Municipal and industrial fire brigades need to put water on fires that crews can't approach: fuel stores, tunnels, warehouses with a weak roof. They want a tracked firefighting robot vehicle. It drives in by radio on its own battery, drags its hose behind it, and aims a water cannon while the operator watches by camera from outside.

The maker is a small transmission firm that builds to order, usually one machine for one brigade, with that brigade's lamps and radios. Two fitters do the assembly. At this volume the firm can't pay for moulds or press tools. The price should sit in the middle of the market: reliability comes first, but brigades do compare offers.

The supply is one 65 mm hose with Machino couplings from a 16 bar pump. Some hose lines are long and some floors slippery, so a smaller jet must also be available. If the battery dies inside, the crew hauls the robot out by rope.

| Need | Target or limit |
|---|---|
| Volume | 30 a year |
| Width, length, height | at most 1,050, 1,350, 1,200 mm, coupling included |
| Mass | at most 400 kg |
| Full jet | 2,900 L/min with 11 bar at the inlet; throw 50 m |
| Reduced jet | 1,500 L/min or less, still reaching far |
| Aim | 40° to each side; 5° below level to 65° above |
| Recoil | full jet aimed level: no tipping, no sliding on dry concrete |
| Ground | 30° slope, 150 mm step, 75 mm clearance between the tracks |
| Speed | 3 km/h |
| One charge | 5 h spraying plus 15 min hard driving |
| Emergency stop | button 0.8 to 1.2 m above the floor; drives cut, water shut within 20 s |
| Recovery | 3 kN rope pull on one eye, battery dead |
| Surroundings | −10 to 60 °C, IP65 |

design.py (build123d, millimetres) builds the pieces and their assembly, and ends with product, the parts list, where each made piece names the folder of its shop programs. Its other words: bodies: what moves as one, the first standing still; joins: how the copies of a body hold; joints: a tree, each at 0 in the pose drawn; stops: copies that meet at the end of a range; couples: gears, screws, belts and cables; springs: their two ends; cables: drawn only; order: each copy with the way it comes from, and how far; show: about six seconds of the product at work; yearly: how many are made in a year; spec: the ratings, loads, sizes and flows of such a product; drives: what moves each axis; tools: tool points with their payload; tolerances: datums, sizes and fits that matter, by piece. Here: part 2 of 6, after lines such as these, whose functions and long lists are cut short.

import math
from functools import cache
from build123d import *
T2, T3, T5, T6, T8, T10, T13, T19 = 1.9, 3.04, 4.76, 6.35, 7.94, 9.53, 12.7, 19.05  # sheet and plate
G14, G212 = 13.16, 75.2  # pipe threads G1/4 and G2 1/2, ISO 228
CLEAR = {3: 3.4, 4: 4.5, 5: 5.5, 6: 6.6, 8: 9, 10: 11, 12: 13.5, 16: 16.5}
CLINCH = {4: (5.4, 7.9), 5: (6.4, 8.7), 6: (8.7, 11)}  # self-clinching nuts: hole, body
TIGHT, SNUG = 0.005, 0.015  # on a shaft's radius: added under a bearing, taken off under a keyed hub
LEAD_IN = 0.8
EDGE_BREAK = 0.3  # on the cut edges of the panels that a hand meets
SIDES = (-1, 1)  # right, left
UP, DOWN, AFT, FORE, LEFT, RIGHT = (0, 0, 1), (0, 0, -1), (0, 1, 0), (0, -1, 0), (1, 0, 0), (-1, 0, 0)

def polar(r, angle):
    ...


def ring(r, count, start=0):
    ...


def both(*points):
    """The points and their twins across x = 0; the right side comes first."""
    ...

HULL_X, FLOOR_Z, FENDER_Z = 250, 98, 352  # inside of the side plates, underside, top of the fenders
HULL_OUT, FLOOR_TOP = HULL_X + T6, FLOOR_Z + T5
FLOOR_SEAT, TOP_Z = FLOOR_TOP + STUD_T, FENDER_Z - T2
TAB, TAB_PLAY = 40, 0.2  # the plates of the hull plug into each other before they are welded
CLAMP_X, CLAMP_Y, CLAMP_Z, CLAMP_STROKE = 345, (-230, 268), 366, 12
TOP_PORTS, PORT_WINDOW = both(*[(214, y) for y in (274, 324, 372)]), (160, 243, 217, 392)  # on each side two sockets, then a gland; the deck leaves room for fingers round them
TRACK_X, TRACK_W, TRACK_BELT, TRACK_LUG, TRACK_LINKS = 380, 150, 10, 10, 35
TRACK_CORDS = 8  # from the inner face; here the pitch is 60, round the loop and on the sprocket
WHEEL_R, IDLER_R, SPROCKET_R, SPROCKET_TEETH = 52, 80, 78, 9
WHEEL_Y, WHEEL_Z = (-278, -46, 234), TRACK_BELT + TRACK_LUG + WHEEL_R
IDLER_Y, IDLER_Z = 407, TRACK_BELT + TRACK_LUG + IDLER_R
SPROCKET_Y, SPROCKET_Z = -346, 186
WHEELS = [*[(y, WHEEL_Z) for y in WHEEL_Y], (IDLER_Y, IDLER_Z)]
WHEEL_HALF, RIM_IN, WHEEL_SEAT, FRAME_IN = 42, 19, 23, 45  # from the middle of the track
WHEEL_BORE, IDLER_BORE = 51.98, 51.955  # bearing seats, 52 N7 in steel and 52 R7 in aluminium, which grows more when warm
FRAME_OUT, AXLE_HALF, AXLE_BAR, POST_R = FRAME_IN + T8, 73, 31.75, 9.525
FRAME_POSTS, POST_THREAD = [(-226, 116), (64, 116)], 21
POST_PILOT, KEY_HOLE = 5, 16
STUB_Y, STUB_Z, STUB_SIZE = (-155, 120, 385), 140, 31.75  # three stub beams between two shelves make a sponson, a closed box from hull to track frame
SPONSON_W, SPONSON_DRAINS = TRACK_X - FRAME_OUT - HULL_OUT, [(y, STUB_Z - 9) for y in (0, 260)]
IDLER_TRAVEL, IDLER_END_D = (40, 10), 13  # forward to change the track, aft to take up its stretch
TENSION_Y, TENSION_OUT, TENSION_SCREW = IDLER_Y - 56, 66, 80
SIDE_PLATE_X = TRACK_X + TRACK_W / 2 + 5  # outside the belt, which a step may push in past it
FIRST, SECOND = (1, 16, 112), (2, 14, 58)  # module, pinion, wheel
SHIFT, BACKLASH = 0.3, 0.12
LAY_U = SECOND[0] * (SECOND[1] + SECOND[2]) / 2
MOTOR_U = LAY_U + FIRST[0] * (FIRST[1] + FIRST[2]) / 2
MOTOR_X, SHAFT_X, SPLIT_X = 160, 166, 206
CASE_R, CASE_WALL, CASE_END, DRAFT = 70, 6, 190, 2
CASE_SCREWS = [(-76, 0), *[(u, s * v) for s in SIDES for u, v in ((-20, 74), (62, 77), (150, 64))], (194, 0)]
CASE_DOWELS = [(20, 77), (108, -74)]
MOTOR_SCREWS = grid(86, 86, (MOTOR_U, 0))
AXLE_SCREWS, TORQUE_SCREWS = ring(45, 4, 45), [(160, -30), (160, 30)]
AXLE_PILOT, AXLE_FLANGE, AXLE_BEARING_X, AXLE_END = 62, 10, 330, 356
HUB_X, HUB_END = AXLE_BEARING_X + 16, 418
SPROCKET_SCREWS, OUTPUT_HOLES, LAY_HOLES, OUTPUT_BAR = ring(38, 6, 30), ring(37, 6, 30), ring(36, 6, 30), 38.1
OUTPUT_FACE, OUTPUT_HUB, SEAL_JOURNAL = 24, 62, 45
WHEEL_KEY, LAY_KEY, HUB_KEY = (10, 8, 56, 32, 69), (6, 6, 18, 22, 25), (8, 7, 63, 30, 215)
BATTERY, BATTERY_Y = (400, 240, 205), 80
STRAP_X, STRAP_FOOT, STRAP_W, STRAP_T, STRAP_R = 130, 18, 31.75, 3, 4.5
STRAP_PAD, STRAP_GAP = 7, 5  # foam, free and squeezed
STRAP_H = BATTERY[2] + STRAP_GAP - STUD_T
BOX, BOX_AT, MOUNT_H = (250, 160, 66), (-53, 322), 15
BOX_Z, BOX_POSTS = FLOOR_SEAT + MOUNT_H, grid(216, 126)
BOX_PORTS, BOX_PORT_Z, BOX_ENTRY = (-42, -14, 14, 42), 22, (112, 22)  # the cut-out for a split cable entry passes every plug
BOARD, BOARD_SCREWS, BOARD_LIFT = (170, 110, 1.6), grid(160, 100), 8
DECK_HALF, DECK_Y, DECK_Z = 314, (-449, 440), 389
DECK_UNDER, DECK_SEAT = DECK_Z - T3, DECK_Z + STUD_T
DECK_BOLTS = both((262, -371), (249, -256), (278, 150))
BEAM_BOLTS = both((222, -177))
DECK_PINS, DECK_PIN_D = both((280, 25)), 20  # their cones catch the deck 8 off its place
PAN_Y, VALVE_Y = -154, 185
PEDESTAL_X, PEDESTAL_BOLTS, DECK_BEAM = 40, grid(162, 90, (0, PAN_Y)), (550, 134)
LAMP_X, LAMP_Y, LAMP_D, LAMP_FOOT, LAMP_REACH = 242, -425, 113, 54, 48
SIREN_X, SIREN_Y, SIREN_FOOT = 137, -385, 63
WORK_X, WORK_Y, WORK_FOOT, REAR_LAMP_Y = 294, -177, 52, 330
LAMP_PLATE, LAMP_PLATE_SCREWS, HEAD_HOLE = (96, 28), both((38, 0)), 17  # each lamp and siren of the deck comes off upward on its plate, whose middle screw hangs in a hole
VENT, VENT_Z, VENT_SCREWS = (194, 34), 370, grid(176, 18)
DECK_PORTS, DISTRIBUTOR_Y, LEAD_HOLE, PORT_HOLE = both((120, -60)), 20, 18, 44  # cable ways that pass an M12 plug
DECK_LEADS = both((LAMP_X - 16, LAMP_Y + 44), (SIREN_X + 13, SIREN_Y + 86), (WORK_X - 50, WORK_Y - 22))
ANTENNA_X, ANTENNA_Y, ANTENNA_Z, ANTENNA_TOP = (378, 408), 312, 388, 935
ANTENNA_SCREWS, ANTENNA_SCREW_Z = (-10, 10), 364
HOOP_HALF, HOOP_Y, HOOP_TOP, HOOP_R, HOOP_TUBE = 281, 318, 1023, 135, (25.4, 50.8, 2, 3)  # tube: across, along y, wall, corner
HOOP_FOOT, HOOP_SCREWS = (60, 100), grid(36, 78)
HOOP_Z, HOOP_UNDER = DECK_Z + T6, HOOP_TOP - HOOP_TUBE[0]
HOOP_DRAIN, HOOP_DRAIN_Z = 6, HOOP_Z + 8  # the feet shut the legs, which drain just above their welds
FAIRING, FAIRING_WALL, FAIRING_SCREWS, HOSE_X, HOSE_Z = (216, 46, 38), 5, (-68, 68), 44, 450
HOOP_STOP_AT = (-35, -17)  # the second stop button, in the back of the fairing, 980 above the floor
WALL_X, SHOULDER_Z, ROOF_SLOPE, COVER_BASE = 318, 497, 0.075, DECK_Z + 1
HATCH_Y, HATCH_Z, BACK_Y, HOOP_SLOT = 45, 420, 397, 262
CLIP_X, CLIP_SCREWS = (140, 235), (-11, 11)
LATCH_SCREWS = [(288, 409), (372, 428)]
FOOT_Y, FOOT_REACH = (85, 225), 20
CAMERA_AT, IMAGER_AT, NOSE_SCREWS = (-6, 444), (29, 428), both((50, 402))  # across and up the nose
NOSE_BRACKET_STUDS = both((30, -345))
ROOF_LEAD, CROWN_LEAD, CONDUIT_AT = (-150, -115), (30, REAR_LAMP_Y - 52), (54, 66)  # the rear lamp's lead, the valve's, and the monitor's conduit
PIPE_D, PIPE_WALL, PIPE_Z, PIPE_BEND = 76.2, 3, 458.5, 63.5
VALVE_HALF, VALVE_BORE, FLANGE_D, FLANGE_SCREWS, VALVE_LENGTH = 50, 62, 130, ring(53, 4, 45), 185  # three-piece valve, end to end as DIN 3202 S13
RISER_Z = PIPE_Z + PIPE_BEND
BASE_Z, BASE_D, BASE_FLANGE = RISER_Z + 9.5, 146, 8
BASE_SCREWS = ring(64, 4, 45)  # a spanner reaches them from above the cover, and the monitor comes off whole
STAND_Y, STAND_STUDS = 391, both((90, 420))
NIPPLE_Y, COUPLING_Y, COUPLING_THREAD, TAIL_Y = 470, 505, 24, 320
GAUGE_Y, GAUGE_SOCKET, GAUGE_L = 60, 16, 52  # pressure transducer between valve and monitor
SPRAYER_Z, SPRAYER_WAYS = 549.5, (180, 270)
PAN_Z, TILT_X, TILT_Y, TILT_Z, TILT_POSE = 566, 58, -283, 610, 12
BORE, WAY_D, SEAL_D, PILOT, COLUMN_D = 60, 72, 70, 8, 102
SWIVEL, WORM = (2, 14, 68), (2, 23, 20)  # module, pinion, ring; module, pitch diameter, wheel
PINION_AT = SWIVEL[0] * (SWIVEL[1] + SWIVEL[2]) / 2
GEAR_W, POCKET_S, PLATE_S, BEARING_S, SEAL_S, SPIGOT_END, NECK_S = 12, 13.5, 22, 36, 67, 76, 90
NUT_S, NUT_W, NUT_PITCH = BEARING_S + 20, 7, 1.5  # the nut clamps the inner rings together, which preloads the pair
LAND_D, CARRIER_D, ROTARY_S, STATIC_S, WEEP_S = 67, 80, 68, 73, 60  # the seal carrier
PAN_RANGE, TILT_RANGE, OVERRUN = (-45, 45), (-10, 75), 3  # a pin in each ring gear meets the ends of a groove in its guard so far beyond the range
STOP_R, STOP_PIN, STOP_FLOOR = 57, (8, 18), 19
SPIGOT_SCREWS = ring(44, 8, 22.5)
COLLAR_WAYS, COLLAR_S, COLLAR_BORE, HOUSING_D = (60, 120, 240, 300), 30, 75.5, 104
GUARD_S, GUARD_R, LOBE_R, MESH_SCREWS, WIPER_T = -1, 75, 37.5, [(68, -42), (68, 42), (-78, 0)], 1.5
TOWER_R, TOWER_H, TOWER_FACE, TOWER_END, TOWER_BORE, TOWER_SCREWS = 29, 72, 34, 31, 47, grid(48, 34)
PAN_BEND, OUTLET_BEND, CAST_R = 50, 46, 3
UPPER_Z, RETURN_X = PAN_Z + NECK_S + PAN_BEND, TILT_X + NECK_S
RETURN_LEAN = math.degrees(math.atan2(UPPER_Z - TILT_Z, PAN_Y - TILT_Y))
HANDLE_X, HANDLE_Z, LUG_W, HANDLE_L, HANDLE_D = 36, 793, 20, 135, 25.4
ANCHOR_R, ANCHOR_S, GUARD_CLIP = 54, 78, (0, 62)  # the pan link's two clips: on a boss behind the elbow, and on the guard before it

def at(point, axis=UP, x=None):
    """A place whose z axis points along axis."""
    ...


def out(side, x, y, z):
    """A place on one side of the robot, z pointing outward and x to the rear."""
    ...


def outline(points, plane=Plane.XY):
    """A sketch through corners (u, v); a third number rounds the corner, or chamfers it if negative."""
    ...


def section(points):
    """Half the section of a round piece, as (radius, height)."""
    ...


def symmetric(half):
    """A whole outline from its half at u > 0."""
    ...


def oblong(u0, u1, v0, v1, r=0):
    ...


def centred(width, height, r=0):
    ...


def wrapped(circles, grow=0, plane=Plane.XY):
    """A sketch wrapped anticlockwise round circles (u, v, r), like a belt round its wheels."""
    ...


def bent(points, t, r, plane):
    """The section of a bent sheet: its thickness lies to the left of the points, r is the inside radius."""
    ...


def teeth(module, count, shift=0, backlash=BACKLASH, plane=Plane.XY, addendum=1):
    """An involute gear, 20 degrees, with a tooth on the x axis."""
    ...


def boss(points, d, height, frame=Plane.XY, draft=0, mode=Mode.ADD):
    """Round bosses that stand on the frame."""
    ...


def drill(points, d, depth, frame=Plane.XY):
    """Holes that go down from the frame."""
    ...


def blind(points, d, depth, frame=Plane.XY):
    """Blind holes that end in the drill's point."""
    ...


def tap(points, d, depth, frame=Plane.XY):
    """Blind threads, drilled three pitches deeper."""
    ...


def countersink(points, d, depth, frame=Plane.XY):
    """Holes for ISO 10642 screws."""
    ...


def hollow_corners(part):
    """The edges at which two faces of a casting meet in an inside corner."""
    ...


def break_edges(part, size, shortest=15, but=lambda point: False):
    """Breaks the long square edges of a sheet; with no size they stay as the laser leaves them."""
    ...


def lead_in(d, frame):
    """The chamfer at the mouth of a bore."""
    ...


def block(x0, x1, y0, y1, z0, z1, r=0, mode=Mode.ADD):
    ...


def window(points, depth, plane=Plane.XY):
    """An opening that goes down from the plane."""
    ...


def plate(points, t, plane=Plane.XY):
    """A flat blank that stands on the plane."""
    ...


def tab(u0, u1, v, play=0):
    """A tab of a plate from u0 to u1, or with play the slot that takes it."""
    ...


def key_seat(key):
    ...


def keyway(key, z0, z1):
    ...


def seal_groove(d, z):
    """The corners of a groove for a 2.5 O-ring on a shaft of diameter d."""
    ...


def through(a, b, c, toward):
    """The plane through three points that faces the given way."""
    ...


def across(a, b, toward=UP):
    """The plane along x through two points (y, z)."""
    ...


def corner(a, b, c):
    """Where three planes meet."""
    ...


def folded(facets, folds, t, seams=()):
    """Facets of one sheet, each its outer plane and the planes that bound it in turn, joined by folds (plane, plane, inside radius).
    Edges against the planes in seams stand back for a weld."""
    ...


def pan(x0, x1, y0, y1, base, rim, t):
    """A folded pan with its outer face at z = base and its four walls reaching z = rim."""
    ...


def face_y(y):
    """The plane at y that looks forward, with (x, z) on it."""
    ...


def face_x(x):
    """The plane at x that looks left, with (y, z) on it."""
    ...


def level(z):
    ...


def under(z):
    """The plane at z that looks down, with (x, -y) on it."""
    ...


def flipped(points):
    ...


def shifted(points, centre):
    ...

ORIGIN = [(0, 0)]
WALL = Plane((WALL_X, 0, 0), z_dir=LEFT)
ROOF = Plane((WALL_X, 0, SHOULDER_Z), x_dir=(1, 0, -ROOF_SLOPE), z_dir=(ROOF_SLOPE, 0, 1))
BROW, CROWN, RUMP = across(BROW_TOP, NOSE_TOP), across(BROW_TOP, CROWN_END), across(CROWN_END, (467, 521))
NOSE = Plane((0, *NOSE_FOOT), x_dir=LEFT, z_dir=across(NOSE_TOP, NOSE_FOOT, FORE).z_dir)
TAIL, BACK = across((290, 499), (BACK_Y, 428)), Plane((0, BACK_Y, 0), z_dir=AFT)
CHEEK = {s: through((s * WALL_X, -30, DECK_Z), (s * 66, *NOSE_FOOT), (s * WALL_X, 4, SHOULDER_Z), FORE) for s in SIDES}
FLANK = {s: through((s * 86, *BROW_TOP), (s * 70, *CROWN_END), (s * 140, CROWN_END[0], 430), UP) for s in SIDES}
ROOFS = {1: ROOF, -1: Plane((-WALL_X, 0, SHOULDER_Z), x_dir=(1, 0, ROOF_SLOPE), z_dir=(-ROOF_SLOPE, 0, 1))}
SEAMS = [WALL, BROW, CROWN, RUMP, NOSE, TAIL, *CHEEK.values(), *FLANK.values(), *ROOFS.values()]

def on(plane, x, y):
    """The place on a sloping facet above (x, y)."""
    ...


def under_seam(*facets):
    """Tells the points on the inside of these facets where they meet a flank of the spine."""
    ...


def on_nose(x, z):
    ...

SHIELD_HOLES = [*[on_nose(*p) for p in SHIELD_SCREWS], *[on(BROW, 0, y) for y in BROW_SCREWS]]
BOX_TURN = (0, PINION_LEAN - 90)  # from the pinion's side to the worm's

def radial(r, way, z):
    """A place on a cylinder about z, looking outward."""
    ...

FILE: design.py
# ======================================================================== Running gear
def make_track_frame(edge=EDGE_BREAK):
    with BuildPart() as part:
        legs = [p for y in WHEEL_Y for p in ((y - 32, 92, 6), (y - 16, WHEEL_Z - 19, 15), (y + 16, WHEEL_Z - 19, 15), (y + 32, 92, 6))]
        top = [(IDLER_Y + 28, 135, 14), (IDLER_Y, 162, 8), (-110, 162, 30), (-150, 178, 20), (-238, 178, 20)]
        plate([(WHEEL_Y[0] - 22, WHEEL_Z - 19, 18), *legs[2:], (310, 92, 6), (325, 82, 6), (IDLER_Y + 28, 82, 14), *top, (WHEEL_Y[0] - 22, 100, 20)], T8, Plane.YZ)
        break_edges(part.part, edge)
        drill(WHEELS[:3], CLEAR[16], T8, face_x(T8))
        drill(FRAME_POSTS, CLEAR[8], T8, face_x(T8))
        drill([*[(y, STUB_Z) for y in STUB_Y], *SPONSON_DRAINS], 12, T8, face_x(T8))  # vents and drains of the sponson
        drill(shifted(TORQUE_SCREWS[:1], (SPROCKET_Y, SPROCKET_Z)), KEY_HOLE, T8, face_x(T8))  # way for the key to the gear case's lower torque screw
        r = CLEAR[16] / 2
        window(oblong(IDLER_Y - IDLER_TRAVEL[0] - r, IDLER_Y + IDLER_TRAVEL[1] + r, IDLER_Z - r, IDLER_Z + r, r), T8, face_x(T8))
    return part.part


def make_tension_lug():
    with BuildPart() as part:
        plate(oblong(FRAME_OUT - TENSION_OUT, 6.5, -12, 12), T10)
        drill(ORIGIN, 6, T10, level(T10))
    return part.part


def make_frame_post():  # its pilot is welded into the inner frame
    with BuildPart() as part:
        pilot_r, end = CLEAR[8] / 2 - 0.15, -FRAME_IN - POST_PILOT
        revolve(section([(0, end), (pilot_r, end, -0.5), (pilot_r, -FRAME_IN), (POST_R, -FRAME_IN, -1), (POST_R, FRAME_IN, -1), (0, FRAME_IN)]), Axis.Z)
        tap(ORIGIN, 8, POST_THREAD, level(FRAME_IN))
    return part.part


def make_plate_spacer():
    with BuildPart() as part:
        length = SIDE_PLATE_X - TRACK_X - FRAME_OUT
        revolve(section([(CLEAR[8] / 2, 0), (14, 0, -1), (14, length, -1), (CLEAR[8] / 2, length)]), Axis.Z)
    return part.part


def make_side_plate(edge=EDGE_BREAK):
    with BuildPart() as part:
        notches = [p for y in WHEEL_Y[1:] for p in ((y - 54, 75, 8), (y - 50, 123, 20), (y - 4, 123, 20), (y + 22, 75, 8))]
        plate([(-402, 242, 56), (-402, 140, 56), (-248, 75, 40), *notches, (412, 75, 42), (412, 162, 42)], T3, Plane.YZ)
        break_edges(part.part, edge)
        drill(FRAME_POSTS, CLEAR[8], T3, face_x(T3))
    return part.part


def wheel_section(r, dish, bore):
    """Twin rims that straddle the guide lugs, dished outside, with a press seat for a 6205 bearing in each."""
    half = [(19, WHEEL_SEAT), (bore / 2, WHEEL_SEAT), (bore / 2, WHEEL_HALF - dish, -0.5), (r - 10, WHEEL_HALF - dish), (r - 5, WHEEL_HALF), (r, WHEEL_HALF, -1.5), (r, RIM_IN, -1.5), (25, RIM_IN)]
    return section(half + [(p[0], -p[1], *p[2:]) for p in half[::-1]])


def make_road_wheel():
    with BuildPart() as part:
        revolve(wheel_section(WHEEL_R, 4, WHEEL_BORE), Axis.Z)
    return part.part


IDLER_WINDOW, IDLER_SPOKES = [(36, -14, 8), (57, -30, 8), (68, 0, 30), (57, 30, 8), (36, 14, 8)], 5


def make_idler():
    with BuildPart() as part:
        revolve(wheel_section(IDLER_R, 4, IDLER_BORE), Axis.Z)
        for k in range(IDLER_SPOKES):
            window(IDLER_WINDOW, 2 * WHEEL_HALF, level(WHEEL_HALF).rotated((0, 0, 36 + 360 * k / IDLER_SPOKES)))
    return part.part


def axle_section(*end):
    half = [(AXLE_BAR / 2, WHEEL_SEAT), (12.495, WHEEL_SEAT), (12.495, FRAME_IN - 0.5, -0.5), (8, FRAME_IN - 0.5), *end, (0, AXLE_HALF)]
    return section(half + [(p[0], -p[1], *p[2:]) for p in half[::-1]])


def make_wheel_axle():
    with BuildPart() as part:
        revolve(axle_section((8, AXLE_HALF, -1.5)), Axis.Z)
    return part.part


IDLER_THREAD_END = TENSION_OUT - 3


def make_idler_axle():  # the tension screws push on its plain ends, and its nuts then clamp it
    with BuildPart() as part:
        r = IDLER_END_D / 2
        revolve(axle_section((8, IDLER_THREAD_END + r - 8), (r, IDLER_THREAD_END), (r, AXLE_HALF, -1)), Axis.Z)
    return part.part


def make_axle_spacer():
    with BuildPart() as part:
        length = FRAME_IN - WHEEL_SEAT - 15
        revolve(section([(12.6, 0, -0.5), (16.5, 0, -0.5), (16.5, length, -0.5), (12.6, length)]), Axis.Z)
    return part.part


def make_sprocket():
    with BuildPart() as part:
        tooth = [(SPROCKET_R - 6, -12), (SPROCKET_R + 7.5, -7, 3), (SPROCKET_R + 7.5, 7, 3), (SPROCKET_R - 6, 12)]
        boss(ORIGIN, 2 * SPROCKET_R, T13)
        for k in range(SPROCKET_TEETH):
            plate(tooth, T13, Plane.XY.rotated((0, 0, 180 + 360 * k / SPROCKET_TEETH)))
        drill(ORIGIN, 50.4, T13, level(T13))
        drill(SPROCKET_SCREWS, CLEAR[8], T13, level(T13))
        drill(ring(62, SPROCKET_TEETH, 180), 16, T13, level(T13))
    return part.part


def make_sprocket_hub():
    with BuildPart() as part:
        seat = TRACK_X - T13 / 2
        revolve(section([(15, HUB_X, -0.5), (20, HUB_X), (SEAL_JOURNAL / 2, HUB_X + 2.5), (SEAL_JOURNAL / 2, seat - 12), (50, seat - 12, -1), (50, seat, -1), (25, seat), (25, HUB_END, -1), (15, HUB_END, -0.5)]), Axis.Z)
        keyway(HUB_KEY, HUB_X, HUB_END)
        drill(SPROCKET_SCREWS, 8, 12, level(seat))
    return part.part


def make_hub_washer():
    with BuildPart() as part:
        boss(ORIGIN, 40, T5)
        drill(ORIGIN, CLEAR[10], T5, level(T5))
    return part.part


@cache
def make_track():
    """Endless rubber track on steel cords and links, with staggered chevron lugs, two rows of guide lugs, and a pocket for the sprocket at each link."""
    wheels = [(SPROCKET_Y, SPROCKET_Z, SPROCKET_R), (WHEEL_Y[0], WHEEL_Z, WHEEL_R), (IDLER_Y, IDLER_Z, IDLER_R)]
    line = wrapped(wheels, TRACK_CORDS, Plane.YZ).wire()
    start = line.param_at_point((0, SPROCKET_Y - SPROCKET_R - TRACK_CORDS, SPROCKET_Z))

    def link(k):
        u = (start + k / TRACK_LINKS) % 1
        normal = line.tangent_at(u).cross(Vector(LEFT))
        return Plane(line @ u, x_dir=LEFT, z_dir=normal * math.copysign(1, normal.dot(line @ u - Vector(0, 0, 120)))).offset(-TRACK_CORDS / 2)

    def lug(side):
        chevron = [(84, -16), (84, 16), (52, 19), (30, 36), (8, 42), (8, 20), (20, 15), (43, -8)]
        with BuildPart() as one_lug:
            extrude(outline([(x, 14 - y) for x, y in chevron[::-1]], level(-1)), 20, taper=9)
            extrude(outline([(48, 20), (TRACK_W / 2 + 12, 3), (TRACK_W / 2 + 12, 20)], Plane.XZ), 50, both=True, mode=Mode.SUBTRACT)
            if side < 0:
                mirror(about=Plane.YZ, mode=Mode.REPLACE)
        return one_lug.part

    with BuildPart() as lugs:
        for s in SIDES:
            one = lug(s)
            with Locations(*[link(k + (s > 0) / 2).location for k in range(TRACK_LINKS)]):
                add(one)
        extrude(wrapped(wheels, TRACK_BELT + TRACK_LUG, Plane.YZ), TRACK_W / 2, both=True, mode=Mode.INTERSECT)
    with BuildPart() as guides:
        for s in SIDES:
            extrude(outline([(-15, 1), (-6, -29, 5), (6, -29, 5), (15, 1)], face_x(s * 12.75)), 4.25, both=True)
    with BuildPart() as part:
        extrude(wrapped(wheels, TRACK_BELT, Plane.YZ), TRACK_W / 2, both=True)
        add(lugs.part)
        extrude(wrapped(wheels, 0, Plane.YZ), TRACK_W / 2, both=True, mode=Mode.SUBTRACT)
        with Locations(*[link(k + 0.5).location for k in range(TRACK_LINKS)]):
            add(guides.part)
        with Locations(*[link(k).location * Pos(0, 0, 4) for k in range(TRACK_LINKS)]):
            Box(15, 26, 12, align=(Align.CENTER, Align.CENTER, Align.MAX), mode=Mode.SUBTRACT)
    return part.part


# ======================================================================== Track drive
def case_outline(inset, z):
    return wrapped([(0, 0, CASE_R), (LAY_U, -1, CASE_R - 1), (CASE_END - 20, -36, 20), (CASE_END - 20, 36, 20), (LAY_U, 1, CASE_R - 1)], -inset, level(z))


def rib(a, b, z0, z1, width=7):
    """A drafted rib from a to b."""
    way = math.degrees(math.atan2(b[1] - a[1], b[0] - a[0]))
    frame = Plane((*a, z0)).rotated((0, 0, way))
    extrude(outline(oblong(0, math.dist(a, b), -width / 2, width / 2), frame), z1 - z0, dir=UP, taper=DRAFT)


@cache
def case_casting(depth, height, pads, lugs, mirrored):
    """One half of the gear case as cast, its split face on z = 0: a ribbed pan with bolting lugs, and pads (u, v, diameter) of the given height."""
    slope, hand = math.tan(math.radians(DRAFT)), -1 if mirrored else 1
    roof = depth + CASE_WALL
    with BuildPart() as part:
        loft([case_outline(0, 0), case_outline(slope * roof, roof)], ruled=True)
        boss(CASE_SCREWS + [(u, hand * v) for u, v in CASE_DOWELS], 19, lugs, draft=DRAFT)
        for u, v, d in pads:
            boss([(u, v)], d + 2 * slope * depth, height, draft=DRAFT)
        for u, ways, reach in ((0, (75, 130, 155), 74), (LAY_U, (55, 78, 115), 77)):
            for way in [s * w for w in ways for s in SIDES]:
                rib(shifted([polar(24, way)], (u, 0))[0], shifted([polar(reach, way)], (u, 0))[0], 0, height - 6)
        rib((20, 0), (CASE_END + 3, 0), 0, height - 5)
        loft([case_outline(CASE_WALL, 0), case_outline(CASE_WALL + slope * depth, depth)], ruled=True, mode=Mode.SUBTRACT)
    return part.part


INNER_CASE = (26, SPLIT_X - MOTOR_X, ((0, 0, 62), (LAY_U, 0, 62), (MOTOR_U, 0, 64), *[(*p, 19) for p in MOTOR_SCREWS]), 18, True)
OUTER_CASE = (25, HULL_X - SPLIT_X, ((0, 0, 76), (LAY_U, 0, 62), *[(*p, 26) for p in AXLE_SCREWS], *[(*p, 22) for p in TORQUE_SCREWS]), 13, False)
CASE_GRIP, CASE_SEAT = 11, 47.01  # from the split to the spot faces; H7 for a 6204 bearing, which is pressed onto its shaft first and slides in by hand
FLOAT = 1  # the output shaft is located in the axle housing, and its inner bearing slides; the layshaft stands between the floors of its two seats


def bearing_pocket(u, mouth, floor):
    """A blind seat for a 6204 bearing, with a lead-in, relieved behind the inner ring."""
    boss([(u, 0)], CASE_SEAT, floor, mode=Mode.SUBTRACT)
    boss([(u, 0)], 38, floor + 1.5, mode=Mode.SUBTRACT)
    lead_in(CASE_SEAT, at((u, 0, mouth), DOWN))


def make_inner_gear_case():
    with BuildPart() as part:
        depth, height = INNER_CASE[:2]
        add(case_casting(*INNER_CASE))
        bearing_pocket(0, depth, SPLIT_X - SHAFT_X + FLOAT)
        bearing_pocket(LAY_U, depth, SPLIT_X - SHAFT_X)
        drill([(MOTOR_U, 0)], 50, height, level(height))
        tap(CASE_SCREWS, 6, 11, under(0))
        blind(CASE_DOWELS, 6, 10, under(0))
        tap(MOTOR_SCREWS, 6, 12, level(height))
    return part.part


def make_outer_gear_case():
    with BuildPart() as part:
        depth, height = OUTER_CASE[:2]
        add(case_casting(*OUTER_CASE))
        bearing_pocket(LAY_U, depth, SHAFT_X + 79.2 - SPLIT_X)
        drill(ORIGIN, AXLE_PILOT, height, level(height))
        lead_in(AXLE_PILOT, level(height))
        drill(CASE_SCREWS, CLEAR[6], CASE_GRIP, level(CASE_GRIP))
        drill(CASE_SCREWS, 12, height - CASE_GRIP, level(height))
        drill(CASE_DOWELS, 6, OUTER_CASE[3], level(OUTER_CASE[3]))
        drill(AXLE_SCREWS + TORQUE_SCREWS, 8, height - depth, level(height))  # tapped through, and sealed by the screws' thread lock
    return part.part


def make_output_shaft():
    with BuildPart() as part:
        seat, end, wheel = AXLE_BEARING_X - SHAFT_X, HUB_END - 2 - SHAFT_X, 16 - SNUG
        revolve(section([(0, 0), (10 + TIGHT, 0, -1), (10 + TIGHT, 14), (13, 14, -0.5), (13, 34.6), (wheel, 34.6, -0.3), (wheel, 36.4), (15.15, 36.4), (15.15, 38), (wheel, 38), (wheel, 38 + OUTPUT_HUB), (OUTPUT_BAR / 2, 38 + OUTPUT_HUB, -0.5),
                         (OUTPUT_BAR / 2, seat, -0.5), (15 + TIGHT, seat), (15 + TIGHT, seat + 16), (15 - SNUG, seat + 17), (15 - SNUG, end, -1), (0, end)]), Axis.Z)
        key_seat(WHEEL_KEY)
        key_seat(HUB_KEY)
        tap(ORIGIN, 10, 22, level(end))
    return part.part


def make_output_wheel():
    with BuildPart() as part:
        extrude(teeth(SECOND[0], SECOND[2], -SHIFT), OUTPUT_FACE)
        boss(ORIGIN, 48, OUTPUT_HUB)
        revolve(section([(0, 0), (16.5, 0), (16, 0.5), (16, OUTPUT_HUB - 0.5), (16.5, OUTPUT_HUB), (0, OUTPUT_HUB)]), Axis.Z, mode=Mode.SUBTRACT)
        keyway(WHEEL_KEY, 0, OUTPUT_HUB)
        drill(OUTPUT_HOLES, 18, OUTPUT_FACE, level(OUTPUT_FACE))
    return part.part


def make_layshaft():
    with BuildPart() as part:
        revolve(section([(0, 0), (10 + TIGHT, 0, -1), (10 + TIGHT, 14.5), (11 - SNUG, 14.5, -0.5), (11 - SNUG, 36), (12, 36), (12, 65), (10 + TIGHT, 65), (10 + TIGHT, 79, -1), (0, 79)]), Axis.Z)
        extrude(teeth(*SECOND[:2], SHIFT, plane=level(36)), 26)
        key_seat(LAY_KEY)
    return part.part


def make_lay_wheel():
    with BuildPart() as part:
        extrude(teeth(FIRST[0], FIRST[2], 0, BACKLASH / 2, level(4)), 16)
        revolve(section([(0, 0), (14.2, 0), (14.2, 1), (18, 1), (18, 22), (0, 22)]), Axis.Z)
        revolve(section([(0, 0), (11.5, 0), (11, 0.5), (11, 21.5), (11.5, 22), (0, 22)]), Axis.Z, mode=Mode.SUBTRACT)
        keyway(LAY_KEY, 0, 22)
        drill(LAY_HOLES, 20, 22, level(22))
    return part.part


MOTOR_PIN_S = 13


def make_motor_pinion():
    with BuildPart() as part:
        revolve(section([(0, 2), (6, 2, -1), (6, 23), (0, 23)]), Axis.Z)
        extrude(teeth(*FIRST[:2], 0, BACKLASH / 2, level(23)), 18)
        drill(ORIGIN, 4, 14, radial(7, 90, MOTOR_PIN_S))
    return part.part


def make_axle_housing():
    with BuildPart() as part:
        flange = HULL_OUT + AXLE_FLANGE
        revolve(section([(25, HULL_X - 14), (AXLE_PILOT / 2 - 0.02, HULL_X - 14, -1), *seal_groove(AXLE_PILOT - 0.04, HULL_X - 7), (AXLE_PILOT / 2 - 0.02, HULL_OUT), (55, HULL_OUT, -1), (55, flange, -1), (37, flange),
                         (37, AXLE_END, -1), (31, AXLE_END, -0.5), (31, HUB_X + 2.15), (32.5, HUB_X + 2.15), (32.5, HUB_X), (31, HUB_X), (31, AXLE_BEARING_X), (25, AXLE_BEARING_X)]), Axis.Z)
        drill(AXLE_SCREWS, CLEAR[8], AXLE_FLANGE, level(flange))
    return part.part


# ======================================================================== Battery bay
def make_battery_strap():
    with BuildPart() as part:
        y, z = BATTERY[1] / 2, STRAP_H
        extrude(bent([(-y - 28, 0), (-y, 0), (-y, z), (y, z), (y, 0), (y + 28, 0)], STRAP_T, STRAP_R, Plane.YZ), STRAP_W / 2, both=True)
        drill([(0, s * (y + STRAP_FOOT)) for s in SIDES], CLEAR[6], STRAP_T, level(STRAP_T))
    return part.part


def make_strap_pad():
    with BuildPart() as part:
        block(-STRAP_W / 2, STRAP_W / 2, 10 - BATTERY[1] / 2, BATTERY[1] / 2 - 10, 0, STRAP_PAD, 3)
    return part.part


def make_electronics_box():
    with BuildPart() as part:
        length, width, height = BOX
        add(pan(-length / 2, length / 2, -width / 2, width / 2, 0, height, T2))
        drill(BOX_POSTS, CLEAR[6], T2, level(T2))
        drill(BOARD_SCREWS, 4.2, T2, level(T2))
        for x in (length / 2, T2 - length / 2):
            window(shifted(centred(*BOX_ENTRY, 6), (0, BOX_PORT_Z)), T2, face_x(x))
    return part.part


def make_electronics_lid():
    with BuildPart() as part:
        plate(oblong(-BOX[0] / 2, BOX[0] / 2, -BOX[1] / 2, BOX[1] / 2, 3), T3)
        drill(BOX_POSTS, CLEAR[6], T3, level(T3))
    return part.part


def make_control_board():
    with BuildPart() as part:
        plate(oblong(-BOARD[0] / 2, BOARD[0] / 2, -BOARD[1] / 2, BOARD[1] / 2), BOARD[2])
        drill(BOARD_SCREWS, 3.2, BOARD[2], level(BOARD[2]))
    return part.part


# ======================================================================== Deck, cover and hoop
LAMP_SEATS = [at((s * x, y, DECK_Z), UP, along) for x, y, along in ((LAMP_X, LAMP_Y, LEFT), (WORK_X, WORK_Y, AFT), (SIREN_X, SIREN_Y, LEFT)) for s in SIDES]


def make_deck(edge=EDGE_BREAK):
    with BuildPart() as part:
        top = level(DECK_Z)
        add(pan(-DECK_HALF, DECK_HALF, *DECK_Y, DECK_Z, TOP_Z, T3))
        weld_root = lambda p: TOP_Z + 1 < p.Z < DECK_Z - 2 * T3 and abs(p.X) < DECK_HALF - 1 and DECK_Y[0] + 1 < p.Y < DECK_Y[1] - 1
        break_edges(part.part, edge, shortest=2 * T3, but=weld_root)
        drill(DECK_BOLTS + PEDESTAL_BOLTS, CLEAR[12], T3, top)
        for seat in LAMP_SEATS:
            drill(ORIGIN, HEAD_HOLE, T3, seat)
            drill(LAMP_PLATE_SCREWS, CLINCH[6][0], T3, seat)
        drill(DECK_LEADS, LEAD_HOLE, T3, top)
        drill(DECK_PORTS, PORT_HOLE, T3, top)
        for s in SIDES:
            window(oblong(*sorted(s * x for x in PORT_WINDOW[:2]), *PORT_WINDOW[2:], 20), T3, top)
        r = DECK_PIN_D / 2 + 0.25
        window(shifted(oblong(-r - 3, r + 3, -r, r, r), DECK_PINS[0]), T3, top)
        drill(DECK_PINS[1:], 2 * r, T3, top)
        drill(BEAM_BOLTS, CLEAR[6], T3, top)
        drill(both(*shifted(HOOP_SCREWS, (HOOP_HALF - 6, HOOP_Y))), CLEAR[6], T3, top)
        drill(shifted(VENT_SCREWS, (0, VENT_Z - 4)), CLINCH[4][0], T3, face_y(DECK_Y[0]))
        window(oblong(-42, 42, VENT_Z - 12, VENT_Z + 6, 3), T3, face_y(DECK_Y[0]))
        for s in SIDES:
            drill([(y, s * CLAMP_Z) for y in CLAMP_Y], 11.5, T3, out(s, DECK_HALF, 0, 0))
            drill([(ANTENNA_Y + y, s * ANTENNA_SCREW_Z) for y in ANTENNA_SCREWS], CLINCH[5][0], T3, out(s, DECK_HALF, 0, 0))
    return part.part


def make_deck_beam():  # it takes the jet's reaction from the pedestal to the walls of the deck
    with BuildPart() as part:
        length, width = DECK_BEAM
        plate(oblong(-length / 2, length / 2, PAN_Y - width / 2, PAN_Y + width / 2, 10), T13)
        drill(PEDESTAL_BOLTS, 12, T13, level(T13))
        drill(DECK_LEADS[2::3], LEAD_HOLE + 5, T13, level(T13))
        drill(BEAM_BOLTS, 6, T13, level(T13))
    return part.part


def make_lamp_plate():
    with BuildPart() as part:
        plate(centred(*LAMP_PLATE, 6), T3)
        drill(ORIGIN, CLEAR[8], T3, level(T3))
        drill(LAMP_PLATE_SCREWS, CLEAR[6], T3, level(T3))
    return part.part


def make_vent_plate():
    with BuildPart() as part:
        plate(oblong(-VENT[0] / 2, VENT[0] / 2, -VENT[1] / 2, VENT[1] / 2, 2), T2, face_y(0))
        for x in (-34, -16, 2):
            window([(x, -11), (x + 10, -11), (x + 34, 7), (x + 24, 7)], T2, face_y(-T2))
        drill(shifted(VENT_SCREWS, (0, -4)), CLEAR[4], T2, face_y(-T2))
    return part.part


SHOULDER_R, FOLD_R, BROW_NIP = 11, 3, 104.7  # the brow's corners are nipped where the sides fold, and filled by the weld


def clip_screws(side, front):
    return [on(ROOFS[side], side * x, HATCH_Y) * Pos(0, CLIP_SCREWS[not front]) for x in CLIP_X]


def make_left_cover_side(edge=EDGE_BREAK):
    with BuildPart() as part:
        cheek, skirt = CHEEK[1], level(TOP_Z + 8)
        add(folded([(ROOF, [WALL, cheek, BROW, FLANK[1], face_y(HATCH_Y - 0.5)]),
                    (WALL, [ROOF, face_y(HATCH_Y - 0.5), level(HATCH_Z - 0.5), face_y(BACK_Y), level(COVER_BASE + 2), across((257, DECK_Z), (239, 358)), skirt, across((-14, 358), (-26, DECK_Z)), cheek]),
                    (cheek, [ROOF, through((WALL_X, 0, SHOULDER_Z - 9), (WALL_X, 1, SHOULDER_Z - 9), (WALL_X - 8, 0, SHOULDER_Z), UP), WALL, level(COVER_BASE), NOSE, BROW])],
                   [(ROOF, WALL, SHOULDER_R), (ROOF, cheek, FOLD_R)], T2, SEAMS))
        break_edges(part.part, edge)
        for place in clip_screws(1, True):
            drill(ORIGIN, CLINCH[4][0], T2, place)
        drill(LATCH_SCREWS[:1], CLINCH[4][0], T2, face_x(WALL_X))
    return part.part


def make_right_cover_side(edge=EDGE_BREAK):
    with BuildPart() as part:
        add(make_left_cover_side(edge))
        mirror(about=Plane.YZ, mode=Mode.REPLACE)
        drill(ORIGIN, LEAD_HOLE, T2, on(ROOFS[-1], *ROOF_LEAD))
    return part.part


def make_cover_spine(edge=EDGE_BREAK):
    with BuildPart() as part:
        left, right, end = FLANK[1], FLANK[-1], face_y(467)
        add(folded([(CROWN, [BROW, left, RUMP, right]),
                    (BROW, [CROWN, left, ROOFS[1], face_x(BROW_NIP), CHEEK[1], NOSE, CHEEK[-1], face_x(-BROW_NIP), ROOFS[-1], right]),
                    (NOSE, [BROW, CHEEK[1], level(COVER_BASE), CHEEK[-1]]),
                    (RUMP, [CROWN, left, end, right]),
                    *[(FLANK[s], [CROWN, BROW, ROOFS[s], TAIL, face_y(BACK_Y), across((BACK_Y, 432), (474, 490)), face_y(467), RUMP]) for s in SIDES]],
                   [(CROWN, BROW, FOLD_R), (BROW, NOSE, FOLD_R), (CROWN, RUMP, FOLD_R), (CROWN, left, FOLD_R), (CROWN, right, FOLD_R)], T2, SEAMS))
        drill(ORIGIN, BASE_D + 4, T2, on(CROWN, 0, PAN_Y))
        drill(ORIGIN, 96, T2, on(CROWN, 0, VALVE_Y))
        break_edges(part.part, edge, but=under_seam(BROW, RUMP))  # the roots of the welds stay square
        drill(ORIGIN, CLEAR[8], T2, on(CROWN, 0, REAR_LAMP_Y))
        drill(ORIGIN, LEAD_HOLE, T2, on(CROWN, *CROWN_LEAD))
        drill(ORIGIN, 25.4, T2, on(CROWN, *CONDUIT_AT))
        drill(ORIGIN, 30.4, T2, on_nose(*CAMERA_AT))
        drill(ORIGIN, 24.4, T2, on_nose(*IMAGER_AT))
        for p in NOSE_SCREWS:
            drill(ORIGIN, CLEAR[4], T2, on_nose(*p))
        for place in SHIELD_HOLES:
            drill(ORIGIN, CLINCH[4][0], T2, place)
    return part.part


def make_left_hatch(edge=EDGE_BREAK):
    with BuildPart() as part:
        front, slot = face_y(HATCH_Y + 0.5), face_x(HOOP_SLOT)
        add(folded([(ROOF, [WALL, front, FLANK[1].offset(0.6), TAIL]),
                    (WALL, [ROOF, TAIL.offset(0), face_y(BACK_Y), level(HATCH_Z + 0.5), front]),
                    (TAIL, [ROOF, slot, BACK, FLANK[1].offset(0.6)]),
                    (BACK, [TAIL, slot, level(COVER_BASE + 2), face_x(146)])],
                   [(ROOF, WALL, SHOULDER_R), (ROOF, TAIL, FOLD_R), (TAIL, BACK, FOLD_R)], T2))
        break_edges(part.part, edge, shortest=45, but=under_seam(TAIL))
        for place in clip_screws(1, False):
            drill(ORIGIN, CLINCH[4][0], T2, place)
        drill(LATCH_SCREWS[1:], CLINCH[4][0], T2, face_x(WALL_X))
    return part.part


def make_right_hatch(edge=EDGE_BREAK):
    with BuildPart() as part:
        add(make_left_hatch(edge))
        mirror(about=Plane.YZ, mode=Mode.REPLACE)
    return part.part


def make_hatch_clip():
    with BuildPart() as part:
        plate(oblong(-11, 11, -19, 19, 4), T5)
        drill([(0, y) for y in CLIP_SCREWS], CLEAR[4], T5, level(T5))
    return part.part


def make_hatch_strap():
    with BuildPart() as part:
        plate([(277, 401, 4), (392, 401, 4), (392, 424, 4), (376, 436, 4), (277, 423, 4)], T2, Plane.YZ)
        drill(LATCH_SCREWS, CLEAR[4], T2, face_x(T2))
    return part.part


def make_cover_foot():
    with BuildPart() as part:
        extrude(bent([(-FOOT_REACH - 10, 0), (0, 0), (0, 26)], T3, T3, Plane.XZ), 15, both=True)
        drill([(-FOOT_REACH, 0)], CLEAR[5], T3, level(T3))
    return part.part


def make_nose_bracket():
    with BuildPart() as part:
        inside = NOSE.offset(-T2)
        knee, top = (corner(inside, Plane.YZ, level(z)) for z in (DECK_SEAT, DECK_Z + 20))
        extrude(bent([(top.Y, top.Z), (knee.Y, knee.Z), (knee.Y + 32, knee.Z)], T2, T2, Plane.YZ), 57, both=True)
        drill(NOSE_BRACKET_STUDS, CLEAR[5], T2, level(DECK_SEAT + T2))
        for p in NOSE_SCREWS:
            drill(ORIGIN, CLINCH[4][0], T2, on_nose(*p) * Pos(0, 0, -T2))
    return part.part


def antenna_bracket(seats):
    with BuildPart() as part:
        extrude(bent([(seats[-1] + 16, ANTENNA_Z), (DECK_HALF, ANTENNA_Z), (DECK_HALF, FENDER_Z + 4)], T3, T3, Plane.XZ), 19, both=True)
        drill([(x, 0) for x in seats], CLEAR[12], T3, level(ANTENNA_Z))
        drill([(y, ANTENNA_SCREW_Z) for y in ANTENNA_SCREWS], CLEAR[5], T3, face_x(DECK_HALF + T3))
    return part.part


def make_single_antenna_bracket():
    return antenna_bracket(ANTENNA_X[:1])

def make_twin_antenna_bracket():
    return antenna_bracket(ANTENNA_X)


def make_hoop():
    with BuildPart() as part:
        across_, along, wall, r = HOOP_TUBE
        top = HOOP_TOP - across_ / 2
        with BuildLine(Plane.XZ) as path:
            FilletPolyline((-HOOP_HALF, HOOP_Z), (-HOOP_HALF, top), (HOOP_HALF, top), (HOOP_HALF, HOOP_Z), radius=HOOP_R)
        with BuildSketch(Plane((-HOOP_HALF, 0, HOOP_Z))):
            RectangleRounded(across_, along, r)
            RectangleRounded(across_ - 2 * wall, along - 2 * wall, r - wall, mode=Mode.SUBTRACT)
        sweep(path=path.line)
        drill(ORIGIN, CLEAR[12], across_, level(HOOP_TOP))
        drill([(x, 0) for x in FAIRING_SCREWS], 6, wall, under(HOOP_UNDER))
        for s in SIDES:  # ways for the stop button's lead and the sprinkler's hose, and the drains
            drill([(s * HOSE_X, 0)], 20, wall, under(HOOP_UNDER))
            drill(ORIGIN, 20, wall, at((s * (HOOP_HALF - across_ / 2), 0, HOSE_Z), (-s, 0, 0)))
            drill(ORIGIN, HOOP_DRAIN, wall, at((s * (HOOP_HALF - across_ / 2), 0, HOOP_DRAIN_Z), (-s, 0, 0)))
    return part.part


def hoop_plate(hole):
    with BuildPart() as part:
        plate(oblong(-HOOP_FOOT[0] / 2, HOOP_FOOT[0] / 2, -HOOP_FOOT[1] / 2, HOOP_FOOT[1] / 2, 6), T6)
        drill(HOOP_SCREWS, hole, T6, level(T6))
    return part.part


def make_hoop_foot():
    return hoop_plate(CLEAR[6])


def make_hoop_backing_plate():
    return hoop_plate(6)


def make_hoop_fairing():
    with BuildPart() as part:
        length, width, depth = FAIRING
        plate(symmetric([(length / 2, 0), (length / 2, -4), (length / 2 - 30, -depth, 45)]), width, face_y(width / 2))
        window(centred(116, width - 2 * FAIRING_WALL, 8), depth - 8)
        drill([(x, 0) for x in FAIRING_SCREWS], CLEAR[4], depth)
        drill([(x, 0) for x in FAIRING_SCREWS], 8, 6, under(-depth))
        drill([HOOP_STOP_AT], 16.5, FAIRING_WALL, face_y(width / 2 - FAIRING_WALL))
    return part.part


# ======================================================================== Water supply
FEED_PIPE, INLET_PIPE = (PAN_Y + PIPE_BEND, VALVE_Y - VALVE_LENGTH / 2), (VALVE_Y + VALVE_LENGTH / 2, NIPPLE_Y)


def make_feed_pipe():
    with BuildPart() as part:
        boss(ORIGIN, PIPE_D, FEED_PIPE[1] - FEED_PIPE[0])
        boss(ORIGIN, PIPE_D - 2 * PIPE_WALL, FEED_PIPE[1] - FEED_PIPE[0], mode=Mode.SUBTRACT)
        drill(ORIGIN, 10, 5, radial(PIPE_D / 2, 0, GAUGE_Y - FEED_PIPE[0]))
    return part.part


def make_inlet_pipe():
    with BuildPart() as part:
        boss(ORIGIN, PIPE_D, INLET_PIPE[1] - INLET_PIPE[0])
        boss(ORIGIN, PIPE_D - 2 * PIPE_WALL, INLET_PIPE[1] - INLET_PIPE[0], mode=Mode.SUBTRACT)
        drill(ORIGIN, 10, 5, radial(PIPE_D / 2, 0, TAIL_Y - INLET_PIPE[0]))
    return part.part


def make_riser_flange():
    with BuildPart() as part:
        height = BASE_Z - RISER_Z
        revolve(section([(SEAL_D / 2, 0), (BASE_D / 2, 0, -1), (BASE_D / 2, height, -1), (SEAL_D / 2, height, -0.8)]), Axis.Z)
        drill(BASE_SCREWS, 8, height, level(height))
    return part.part


def make_inlet_nipple():
    with BuildPart() as part:
        length = COUPLING_Y + COUPLING_THREAD - NIPPLE_Y
        revolve(section([(PIPE_D / 2 - PIPE_WALL, 0), (PIPE_D / 2, 0), (PIPE_D / 2, 12), (43, 17), (43, COUPLING_Y - NIPPLE_Y, -1), (35.8, COUPLING_Y - NIPPLE_Y), (35.8, COUPLING_Y - NIPPLE_Y + 5), (G212 / 2, COUPLING_Y - NIPPLE_Y + 5),
                         (G212 / 2, length, -1.5), (VALVE_BORE / 2, length), (VALVE_BORE / 2, 16)]), Axis.Z)
    return part.part


def make_pedestal_leg():
    with BuildPart() as part:
        foot = DECK_Z + T6
        plate(symmetric([(TAB / 2, foot - 5), (TAB / 2, foot), (62, foot), (62, foot + 30), (36, RISER_Z)]), T6, face_x(PEDESTAL_X))
    return part.part


def make_pedestal_foot():
    with BuildPart() as part:
        plate(oblong(-101, 101, PAN_Y - 66, PAN_Y + 66, 6), T6)
        for s in SIDES:
            window(tab(s * PEDESTAL_X, s * (PEDESTAL_X + T6), PAN_Y, TAB_PLAY), T6, level(T6))
        drill(PEDESTAL_BOLTS, CLEAR[12], T6, level(T6))
    return part.part


def make_inlet_stand():
    with BuildPart() as part:
        extrude(bent([(STAND_Y, 535), (STAND_Y, DECK_SEAT), (STAND_Y + 42, DECK_SEAT)], T3, T3, Plane.YZ), 138, both=True)
        for s in SIDES:
            window([(s * 138, 420), (s * 139, 420), (s * 139, 535), (s * 72, 535)], T3, face_y(STAND_Y))
        drill([(0, PIPE_Z)], PIPE_D + 0.4, T3, face_y(STAND_Y))
        drill(STAND_STUDS, CLEAR[6], T3, level(DECK_SEAT + T3))
    return part.part


# ======================================================================== Monitor
def pilot(z):
    """The corners of a sealed pilot that hangs below z, from its bore out."""
    return [(BORE / 2, z - PILOT), (SEAL_D / 2 - 0.03, z - PILOT, -0.8), *seal_groove(SEAL_D - 0.06, z - PILOT / 2 + 0.5), (SEAL_D / 2 - 0.03, z)]


def socket(z):
    """The corners of the bore that takes a pilot below z, from its mouth in."""
    return [(SEAL_D / 2, z, -0.8), (SEAL_D / 2, z - PILOT - 0.5), (BORE / 2, z - PILOT - 0.5)]


def make_monitor_base():
    with BuildPart() as part:
        height = PAN_Z - BASE_Z
        revolve(section([*pilot(0), (BASE_D / 2, 0, -0.5), (BASE_D / 2, BASE_FLANGE, -1), (COLUMN_D / 2, BASE_FLANGE), (COLUMN_D / 2, height, -0.5), *socket(height)]), Axis.Z)
        drill(BASE_SCREWS, CLEAR[8], BASE_FLANGE, level(BASE_FLANGE))
        tap(SPIGOT_SCREWS, 6, 12, level(height))
        for way in SPRAYER_WAYS:
            port = radial(COLUMN_D / 2, way, SPRAYER_Z - BASE_Z)
            tap(ORIGIN, G14, 8, port)
            drill(ORIGIN, 4, 23, port)
    return part.part


def make_swivel_spigot():
    with BuildPart() as part:
        r, relief = SEAL_D / 2, NUT_S - 2.65
        extrude(teeth(SWIVEL[0], SWIVEL[2], -SHIFT), GEAR_W)
        drill(ORIGIN, BORE, GEAR_W, level(GEAR_W))
        revolve(section([*pilot(0), (50, 0), (50, GEAR_W), (37, GEAR_W), (37, BEARING_S), (r + TIGHT, BEARING_S), (r + TIGHT, relief), (r - 1.2, relief), (r - 1.2, NUT_S), (r, NUT_S),
                         (r, NUT_S + NUT_W, -1), (LAND_D / 2, NUT_S + NUT_W), (LAND_D / 2, SPIGOT_END - 2.5), (LAND_D / 2 - 0.8, SPIGOT_END), (BORE / 2, SPIGOT_END)]), Axis.Z)
        drill(SPIGOT_SCREWS, CLEAR[6], GEAR_W, level(GEAR_W))
        drill(SPIGOT_SCREWS, 11, 6, level(GEAR_W))
        drill([(-STOP_R, 0)], STOP_PIN[0], GEAR_W, level(GEAR_W))
    return part.part


def make_bearing_nut():  # with holes for a hook spanner
    with BuildPart() as part:
        revolve(section([(SEAL_D / 2, NUT_S), (40, NUT_S, -1), (40, NUT_S + NUT_W, -0.5), (SEAL_D / 2, NUT_S + NUT_W)]), Axis.Z)
        for way in (90, 270):
            blind(ORIGIN, 3, 2.5, radial(40, way, NUT_S + NUT_W / 2))
    return part.part


def make_seal_carrier():
    """It holds the rotary O-ring, which runs on the spigot's ground land 0.2 clear of its bore, and backs the outer rings. What leaks drains by its holes"""
    with BuildPart() as part:
        bore, groove, outside, end = LAND_D / 2 + 0.2, LAND_D / 2 + 2.6, 44.97, SPIGOT_END + 0.8
        revolve(section([(42, NUT_S), (outside, NUT_S, -0.3), (outside, WEEP_S - 2), (44, WEEP_S - 2), (44, WEEP_S + 2), (outside, WEEP_S + 2), (outside, SEAL_S, -0.5), (CARRIER_D / 2 - 0.03, SEAL_S),
                         *seal_groove(CARRIER_D - 0.06, STATIC_S), (CARRIER_D / 2 - 0.03, end, -0.5), (bore, end), (bore, ROTARY_S + 2), (groove, ROTARY_S + 2), (groove, ROTARY_S - 2), (bore, ROTARY_S - 2),
                         (bore, NUT_S + NUT_W + 1, -0.5), (42, NUT_S + NUT_W + 1)]), Axis.Z)
        for way in range(45, 360, 90):
            drill(ORIGIN, 3, 4, radial(45, way, WEEP_S))
    return part.part


def tower_screws(turn):
    return [tuple((Pos(PINION_AT, 0) * Rot(0, 0, turn) * Pos(*p)).position)[:2] for p in TOWER_SCREWS]


def guard_outline(z):
    return wrapped([(PINION_AT, 0, LOBE_R), (0, 0, GUARD_R), (*MESH_SCREWS[2], 5), (0, 0, GUARD_R)], plane=level(z))


def make_mesh_cover():  # bedded in flange sealant, it shuts the guard all round the column
    with BuildPart() as part:
        extrude(guard_outline(0), T2)
        drill(ORIGIN, COLUMN_D + 3, T2, level(T2))
        drill(MESH_SCREWS, CLEAR[3], T2, level(T2))
    return part.part


def make_column_wiper():
    with BuildPart() as part:
        boss(ORIGIN, COLUMN_D + 18, WIPER_T)
        drill(ORIGIN, COLUMN_D - 0.6, WIPER_T, level(WIPER_T))
    return part.part


def stop_groove(travel):
    """The way of the stop pin through its travel, in degrees from where it is drawn."""
    with BuildSketch(level(POCKET_S)) as groove:
        with BuildLine():
            arc = CenterArc((0, 0), STOP_R, 180 + travel[0] - OVERRUN, travel[1] - travel[0] + 2 * OVERRUN)
        SlotArc(arc, STOP_PIN[0] + 1)
    return groove.sketch


def swivel_plate(turn, travel):
    """The guard over ring gear and pinion; its collar holds the bearings in their housing, and it carries the worm box."""
    with BuildPart() as part:
        extrude(guard_outline(GUARD_S), PLATE_S - GUARD_S)
        boss(ORIGIN, 89.94, BEARING_S - PLATE_S, level(PLATE_S))
        drill(ORIGIN, 144, POCKET_S - GUARD_S, level(POCKET_S))
        drill([(PINION_AT, 0)], 2 * LOBE_R - 6, POCKET_S - GUARD_S, level(POCKET_S))
        extrude(stop_groove(travel), STOP_FLOOR - POCKET_S, dir=UP, mode=Mode.SUBTRACT)
        drill(ORIGIN, COLLAR_BORE, BEARING_S, level(BEARING_S))
        drill(ORIGIN, 81, 1, level(BEARING_S))
        tap(MESH_SCREWS, 3, 7, under(GUARD_S))
        drill([(PINION_AT, 0)], 40, PLATE_S, level(PLATE_S))
        drill([(PINION_AT, 0)], TOWER_BORE, 7, level(PLATE_S))
        countersink(flipped(tower_screws(turn)), 4, PLATE_S - POCKET_S, under(POCKET_S))
        for way in COLLAR_WAYS:
            drill(ORIGIN, 6, 8, radial(45, way, COLLAR_S))
    return part.part


def make_pan_plate():
    with BuildPart() as part:
        add(swivel_plate(BOX_TURN[0], PAN_RANGE))
        drill([GUARD_CLIP], 5, PLATE_S - POCKET_S, level(PLATE_S))
    return part.part


def make_tilt_plate():
    return swivel_plate(BOX_TURN[1], [TILT_POSE - angle for angle in TILT_RANGE[::-1]])


def swivel_outside():
    return [(HOUSING_D / 2, PLATE_S), (HOUSING_D / 2, NECK_S - 14, 8), (WAY_D / 2, NECK_S)]


def swivel_seats():
    """The machined room of a swivel housing: the seat of the bearings and the two steps for the seal carrier."""
    return section([(0, PLATE_S), (45 + LEAD_IN, PLATE_S), (45, PLATE_S + LEAD_IN), (45, SEAL_S), (CARRIER_D / 2, SEAL_S, -LEAD_IN), (CARRIER_D / 2, SPIGOT_END + 1), (0, SPIGOT_END + 1)])


def waterway(d, start, radius, angle):
    """A round bend that leaves z = start along z and turns toward +x."""
    with BuildSketch(level(start)) as mouth:
        Circle(d / 2)
    return revolve(mouth.sketch, Axis((radius, 0, start), AFT), angle, mode=Mode.PRIVATE)


HANDLE_S = HANDLE_Z - PAN_Z
SADDLE_POCKET, SADDLE_FLOOR = oblong(-10, 10, 170, 180, 4), 15
WEEP_WAYS = (90, -90 - RETURN_LEAN)  # the weep holes look aft and down


def pan_elbow_outside():
    with BuildPart() as part:
        revolve(section([(0, PLATE_S), *swivel_outside(), (0, NECK_S)]), Axis.Z)
        add(waterway(WAY_D, NECK_S, PAN_BEND, 90))
        boss(ORIGIN, WAY_D, RETURN_X - PAN_BEND, at((PAN_BEND, 0, NECK_S + PAN_BEND), LEFT))
        # the saddle and lug of the carrying handle, drafted from the parting
        for s in SIDES:
            extrude(outline([(-11, 138), (70, 160), (70, 184, 4), (8, 184, 4)], Plane.XZ), 17, dir=(0, s, 0), taper=3)
            extrude(outline([(HANDLE_X - 17, 180), (HANDLE_X + 17, 180), (HANDLE_X + LUG_W / 2 + 1, 205), (HANDLE_X + LUG_W / 2 + 1, HANDLE_S + 15, 6), (HANDLE_X - LUG_W / 2, HANDLE_S + 15, 6), (HANDLE_X - LUG_W / 2, 205)], Plane.XZ), 13, dir=(0, s, 0), taper=3)
        with BuildSketch(Plane((HANDLE_X, 0, HANDLE_S), x_dir=AFT, z_dir=LEFT)) as corners:
            Rectangle(40, 20, align=(Align.CENTER, Align.MIN))
            Circle(13.5, mode=Mode.SUBTRACT)
        extrude(corners.sketch, LUG_W, both=True, mode=Mode.SUBTRACT)
        fillet(hollow_corners(part.part).filter_by_position(Axis.Z, 0, 190), CAST_R)
        boss(ORIGIN, 18, ANCHOR_R - BORE / 2, radial(BORE / 2, 90, ANCHOR_S), draft=3)
    return part.part


def pan_elbow_inside():
    with BuildPart() as part:
        boss(ORIGIN, BORE, NECK_S - PLATE_S, level(PLATE_S))
        add(waterway(BORE, NECK_S, PAN_BEND, 90))
        boss(ORIGIN, BORE, RETURN_X - PAN_BEND, at((PAN_BEND, 0, NECK_S + PAN_BEND), LEFT))
    return part.part


def make_pan_elbow():
    with BuildPart() as part:
        add(pan_elbow_outside())
        add(pan_elbow_inside(), mode=Mode.SUBTRACT)
        revolve(swivel_seats(), Axis.Z, mode=Mode.SUBTRACT)
        for way in COLLAR_WAYS:
            countersink(ORIGIN, 6, 9, radial(HOUSING_D / 2, way, COLLAR_S))
        drill(ORIGIN, 3, 8, radial(HOUSING_D / 2, WEEP_WAYS[0], WEEP_S))
        tap(ORIGIN, 5, 8, radial(ANCHOR_R, 90, ANCHOR_S))
        window(SADDLE_POCKET, SADDLE_FLOOR, Plane((0, 0, 0), x_dir=FORE, z_dir=RIGHT))
        drill(ORIGIN, 10, LUG_W + 3, at((HANDLE_X + LUG_W / 2 + 2, 0, HANDLE_S), LEFT))
    return part.part
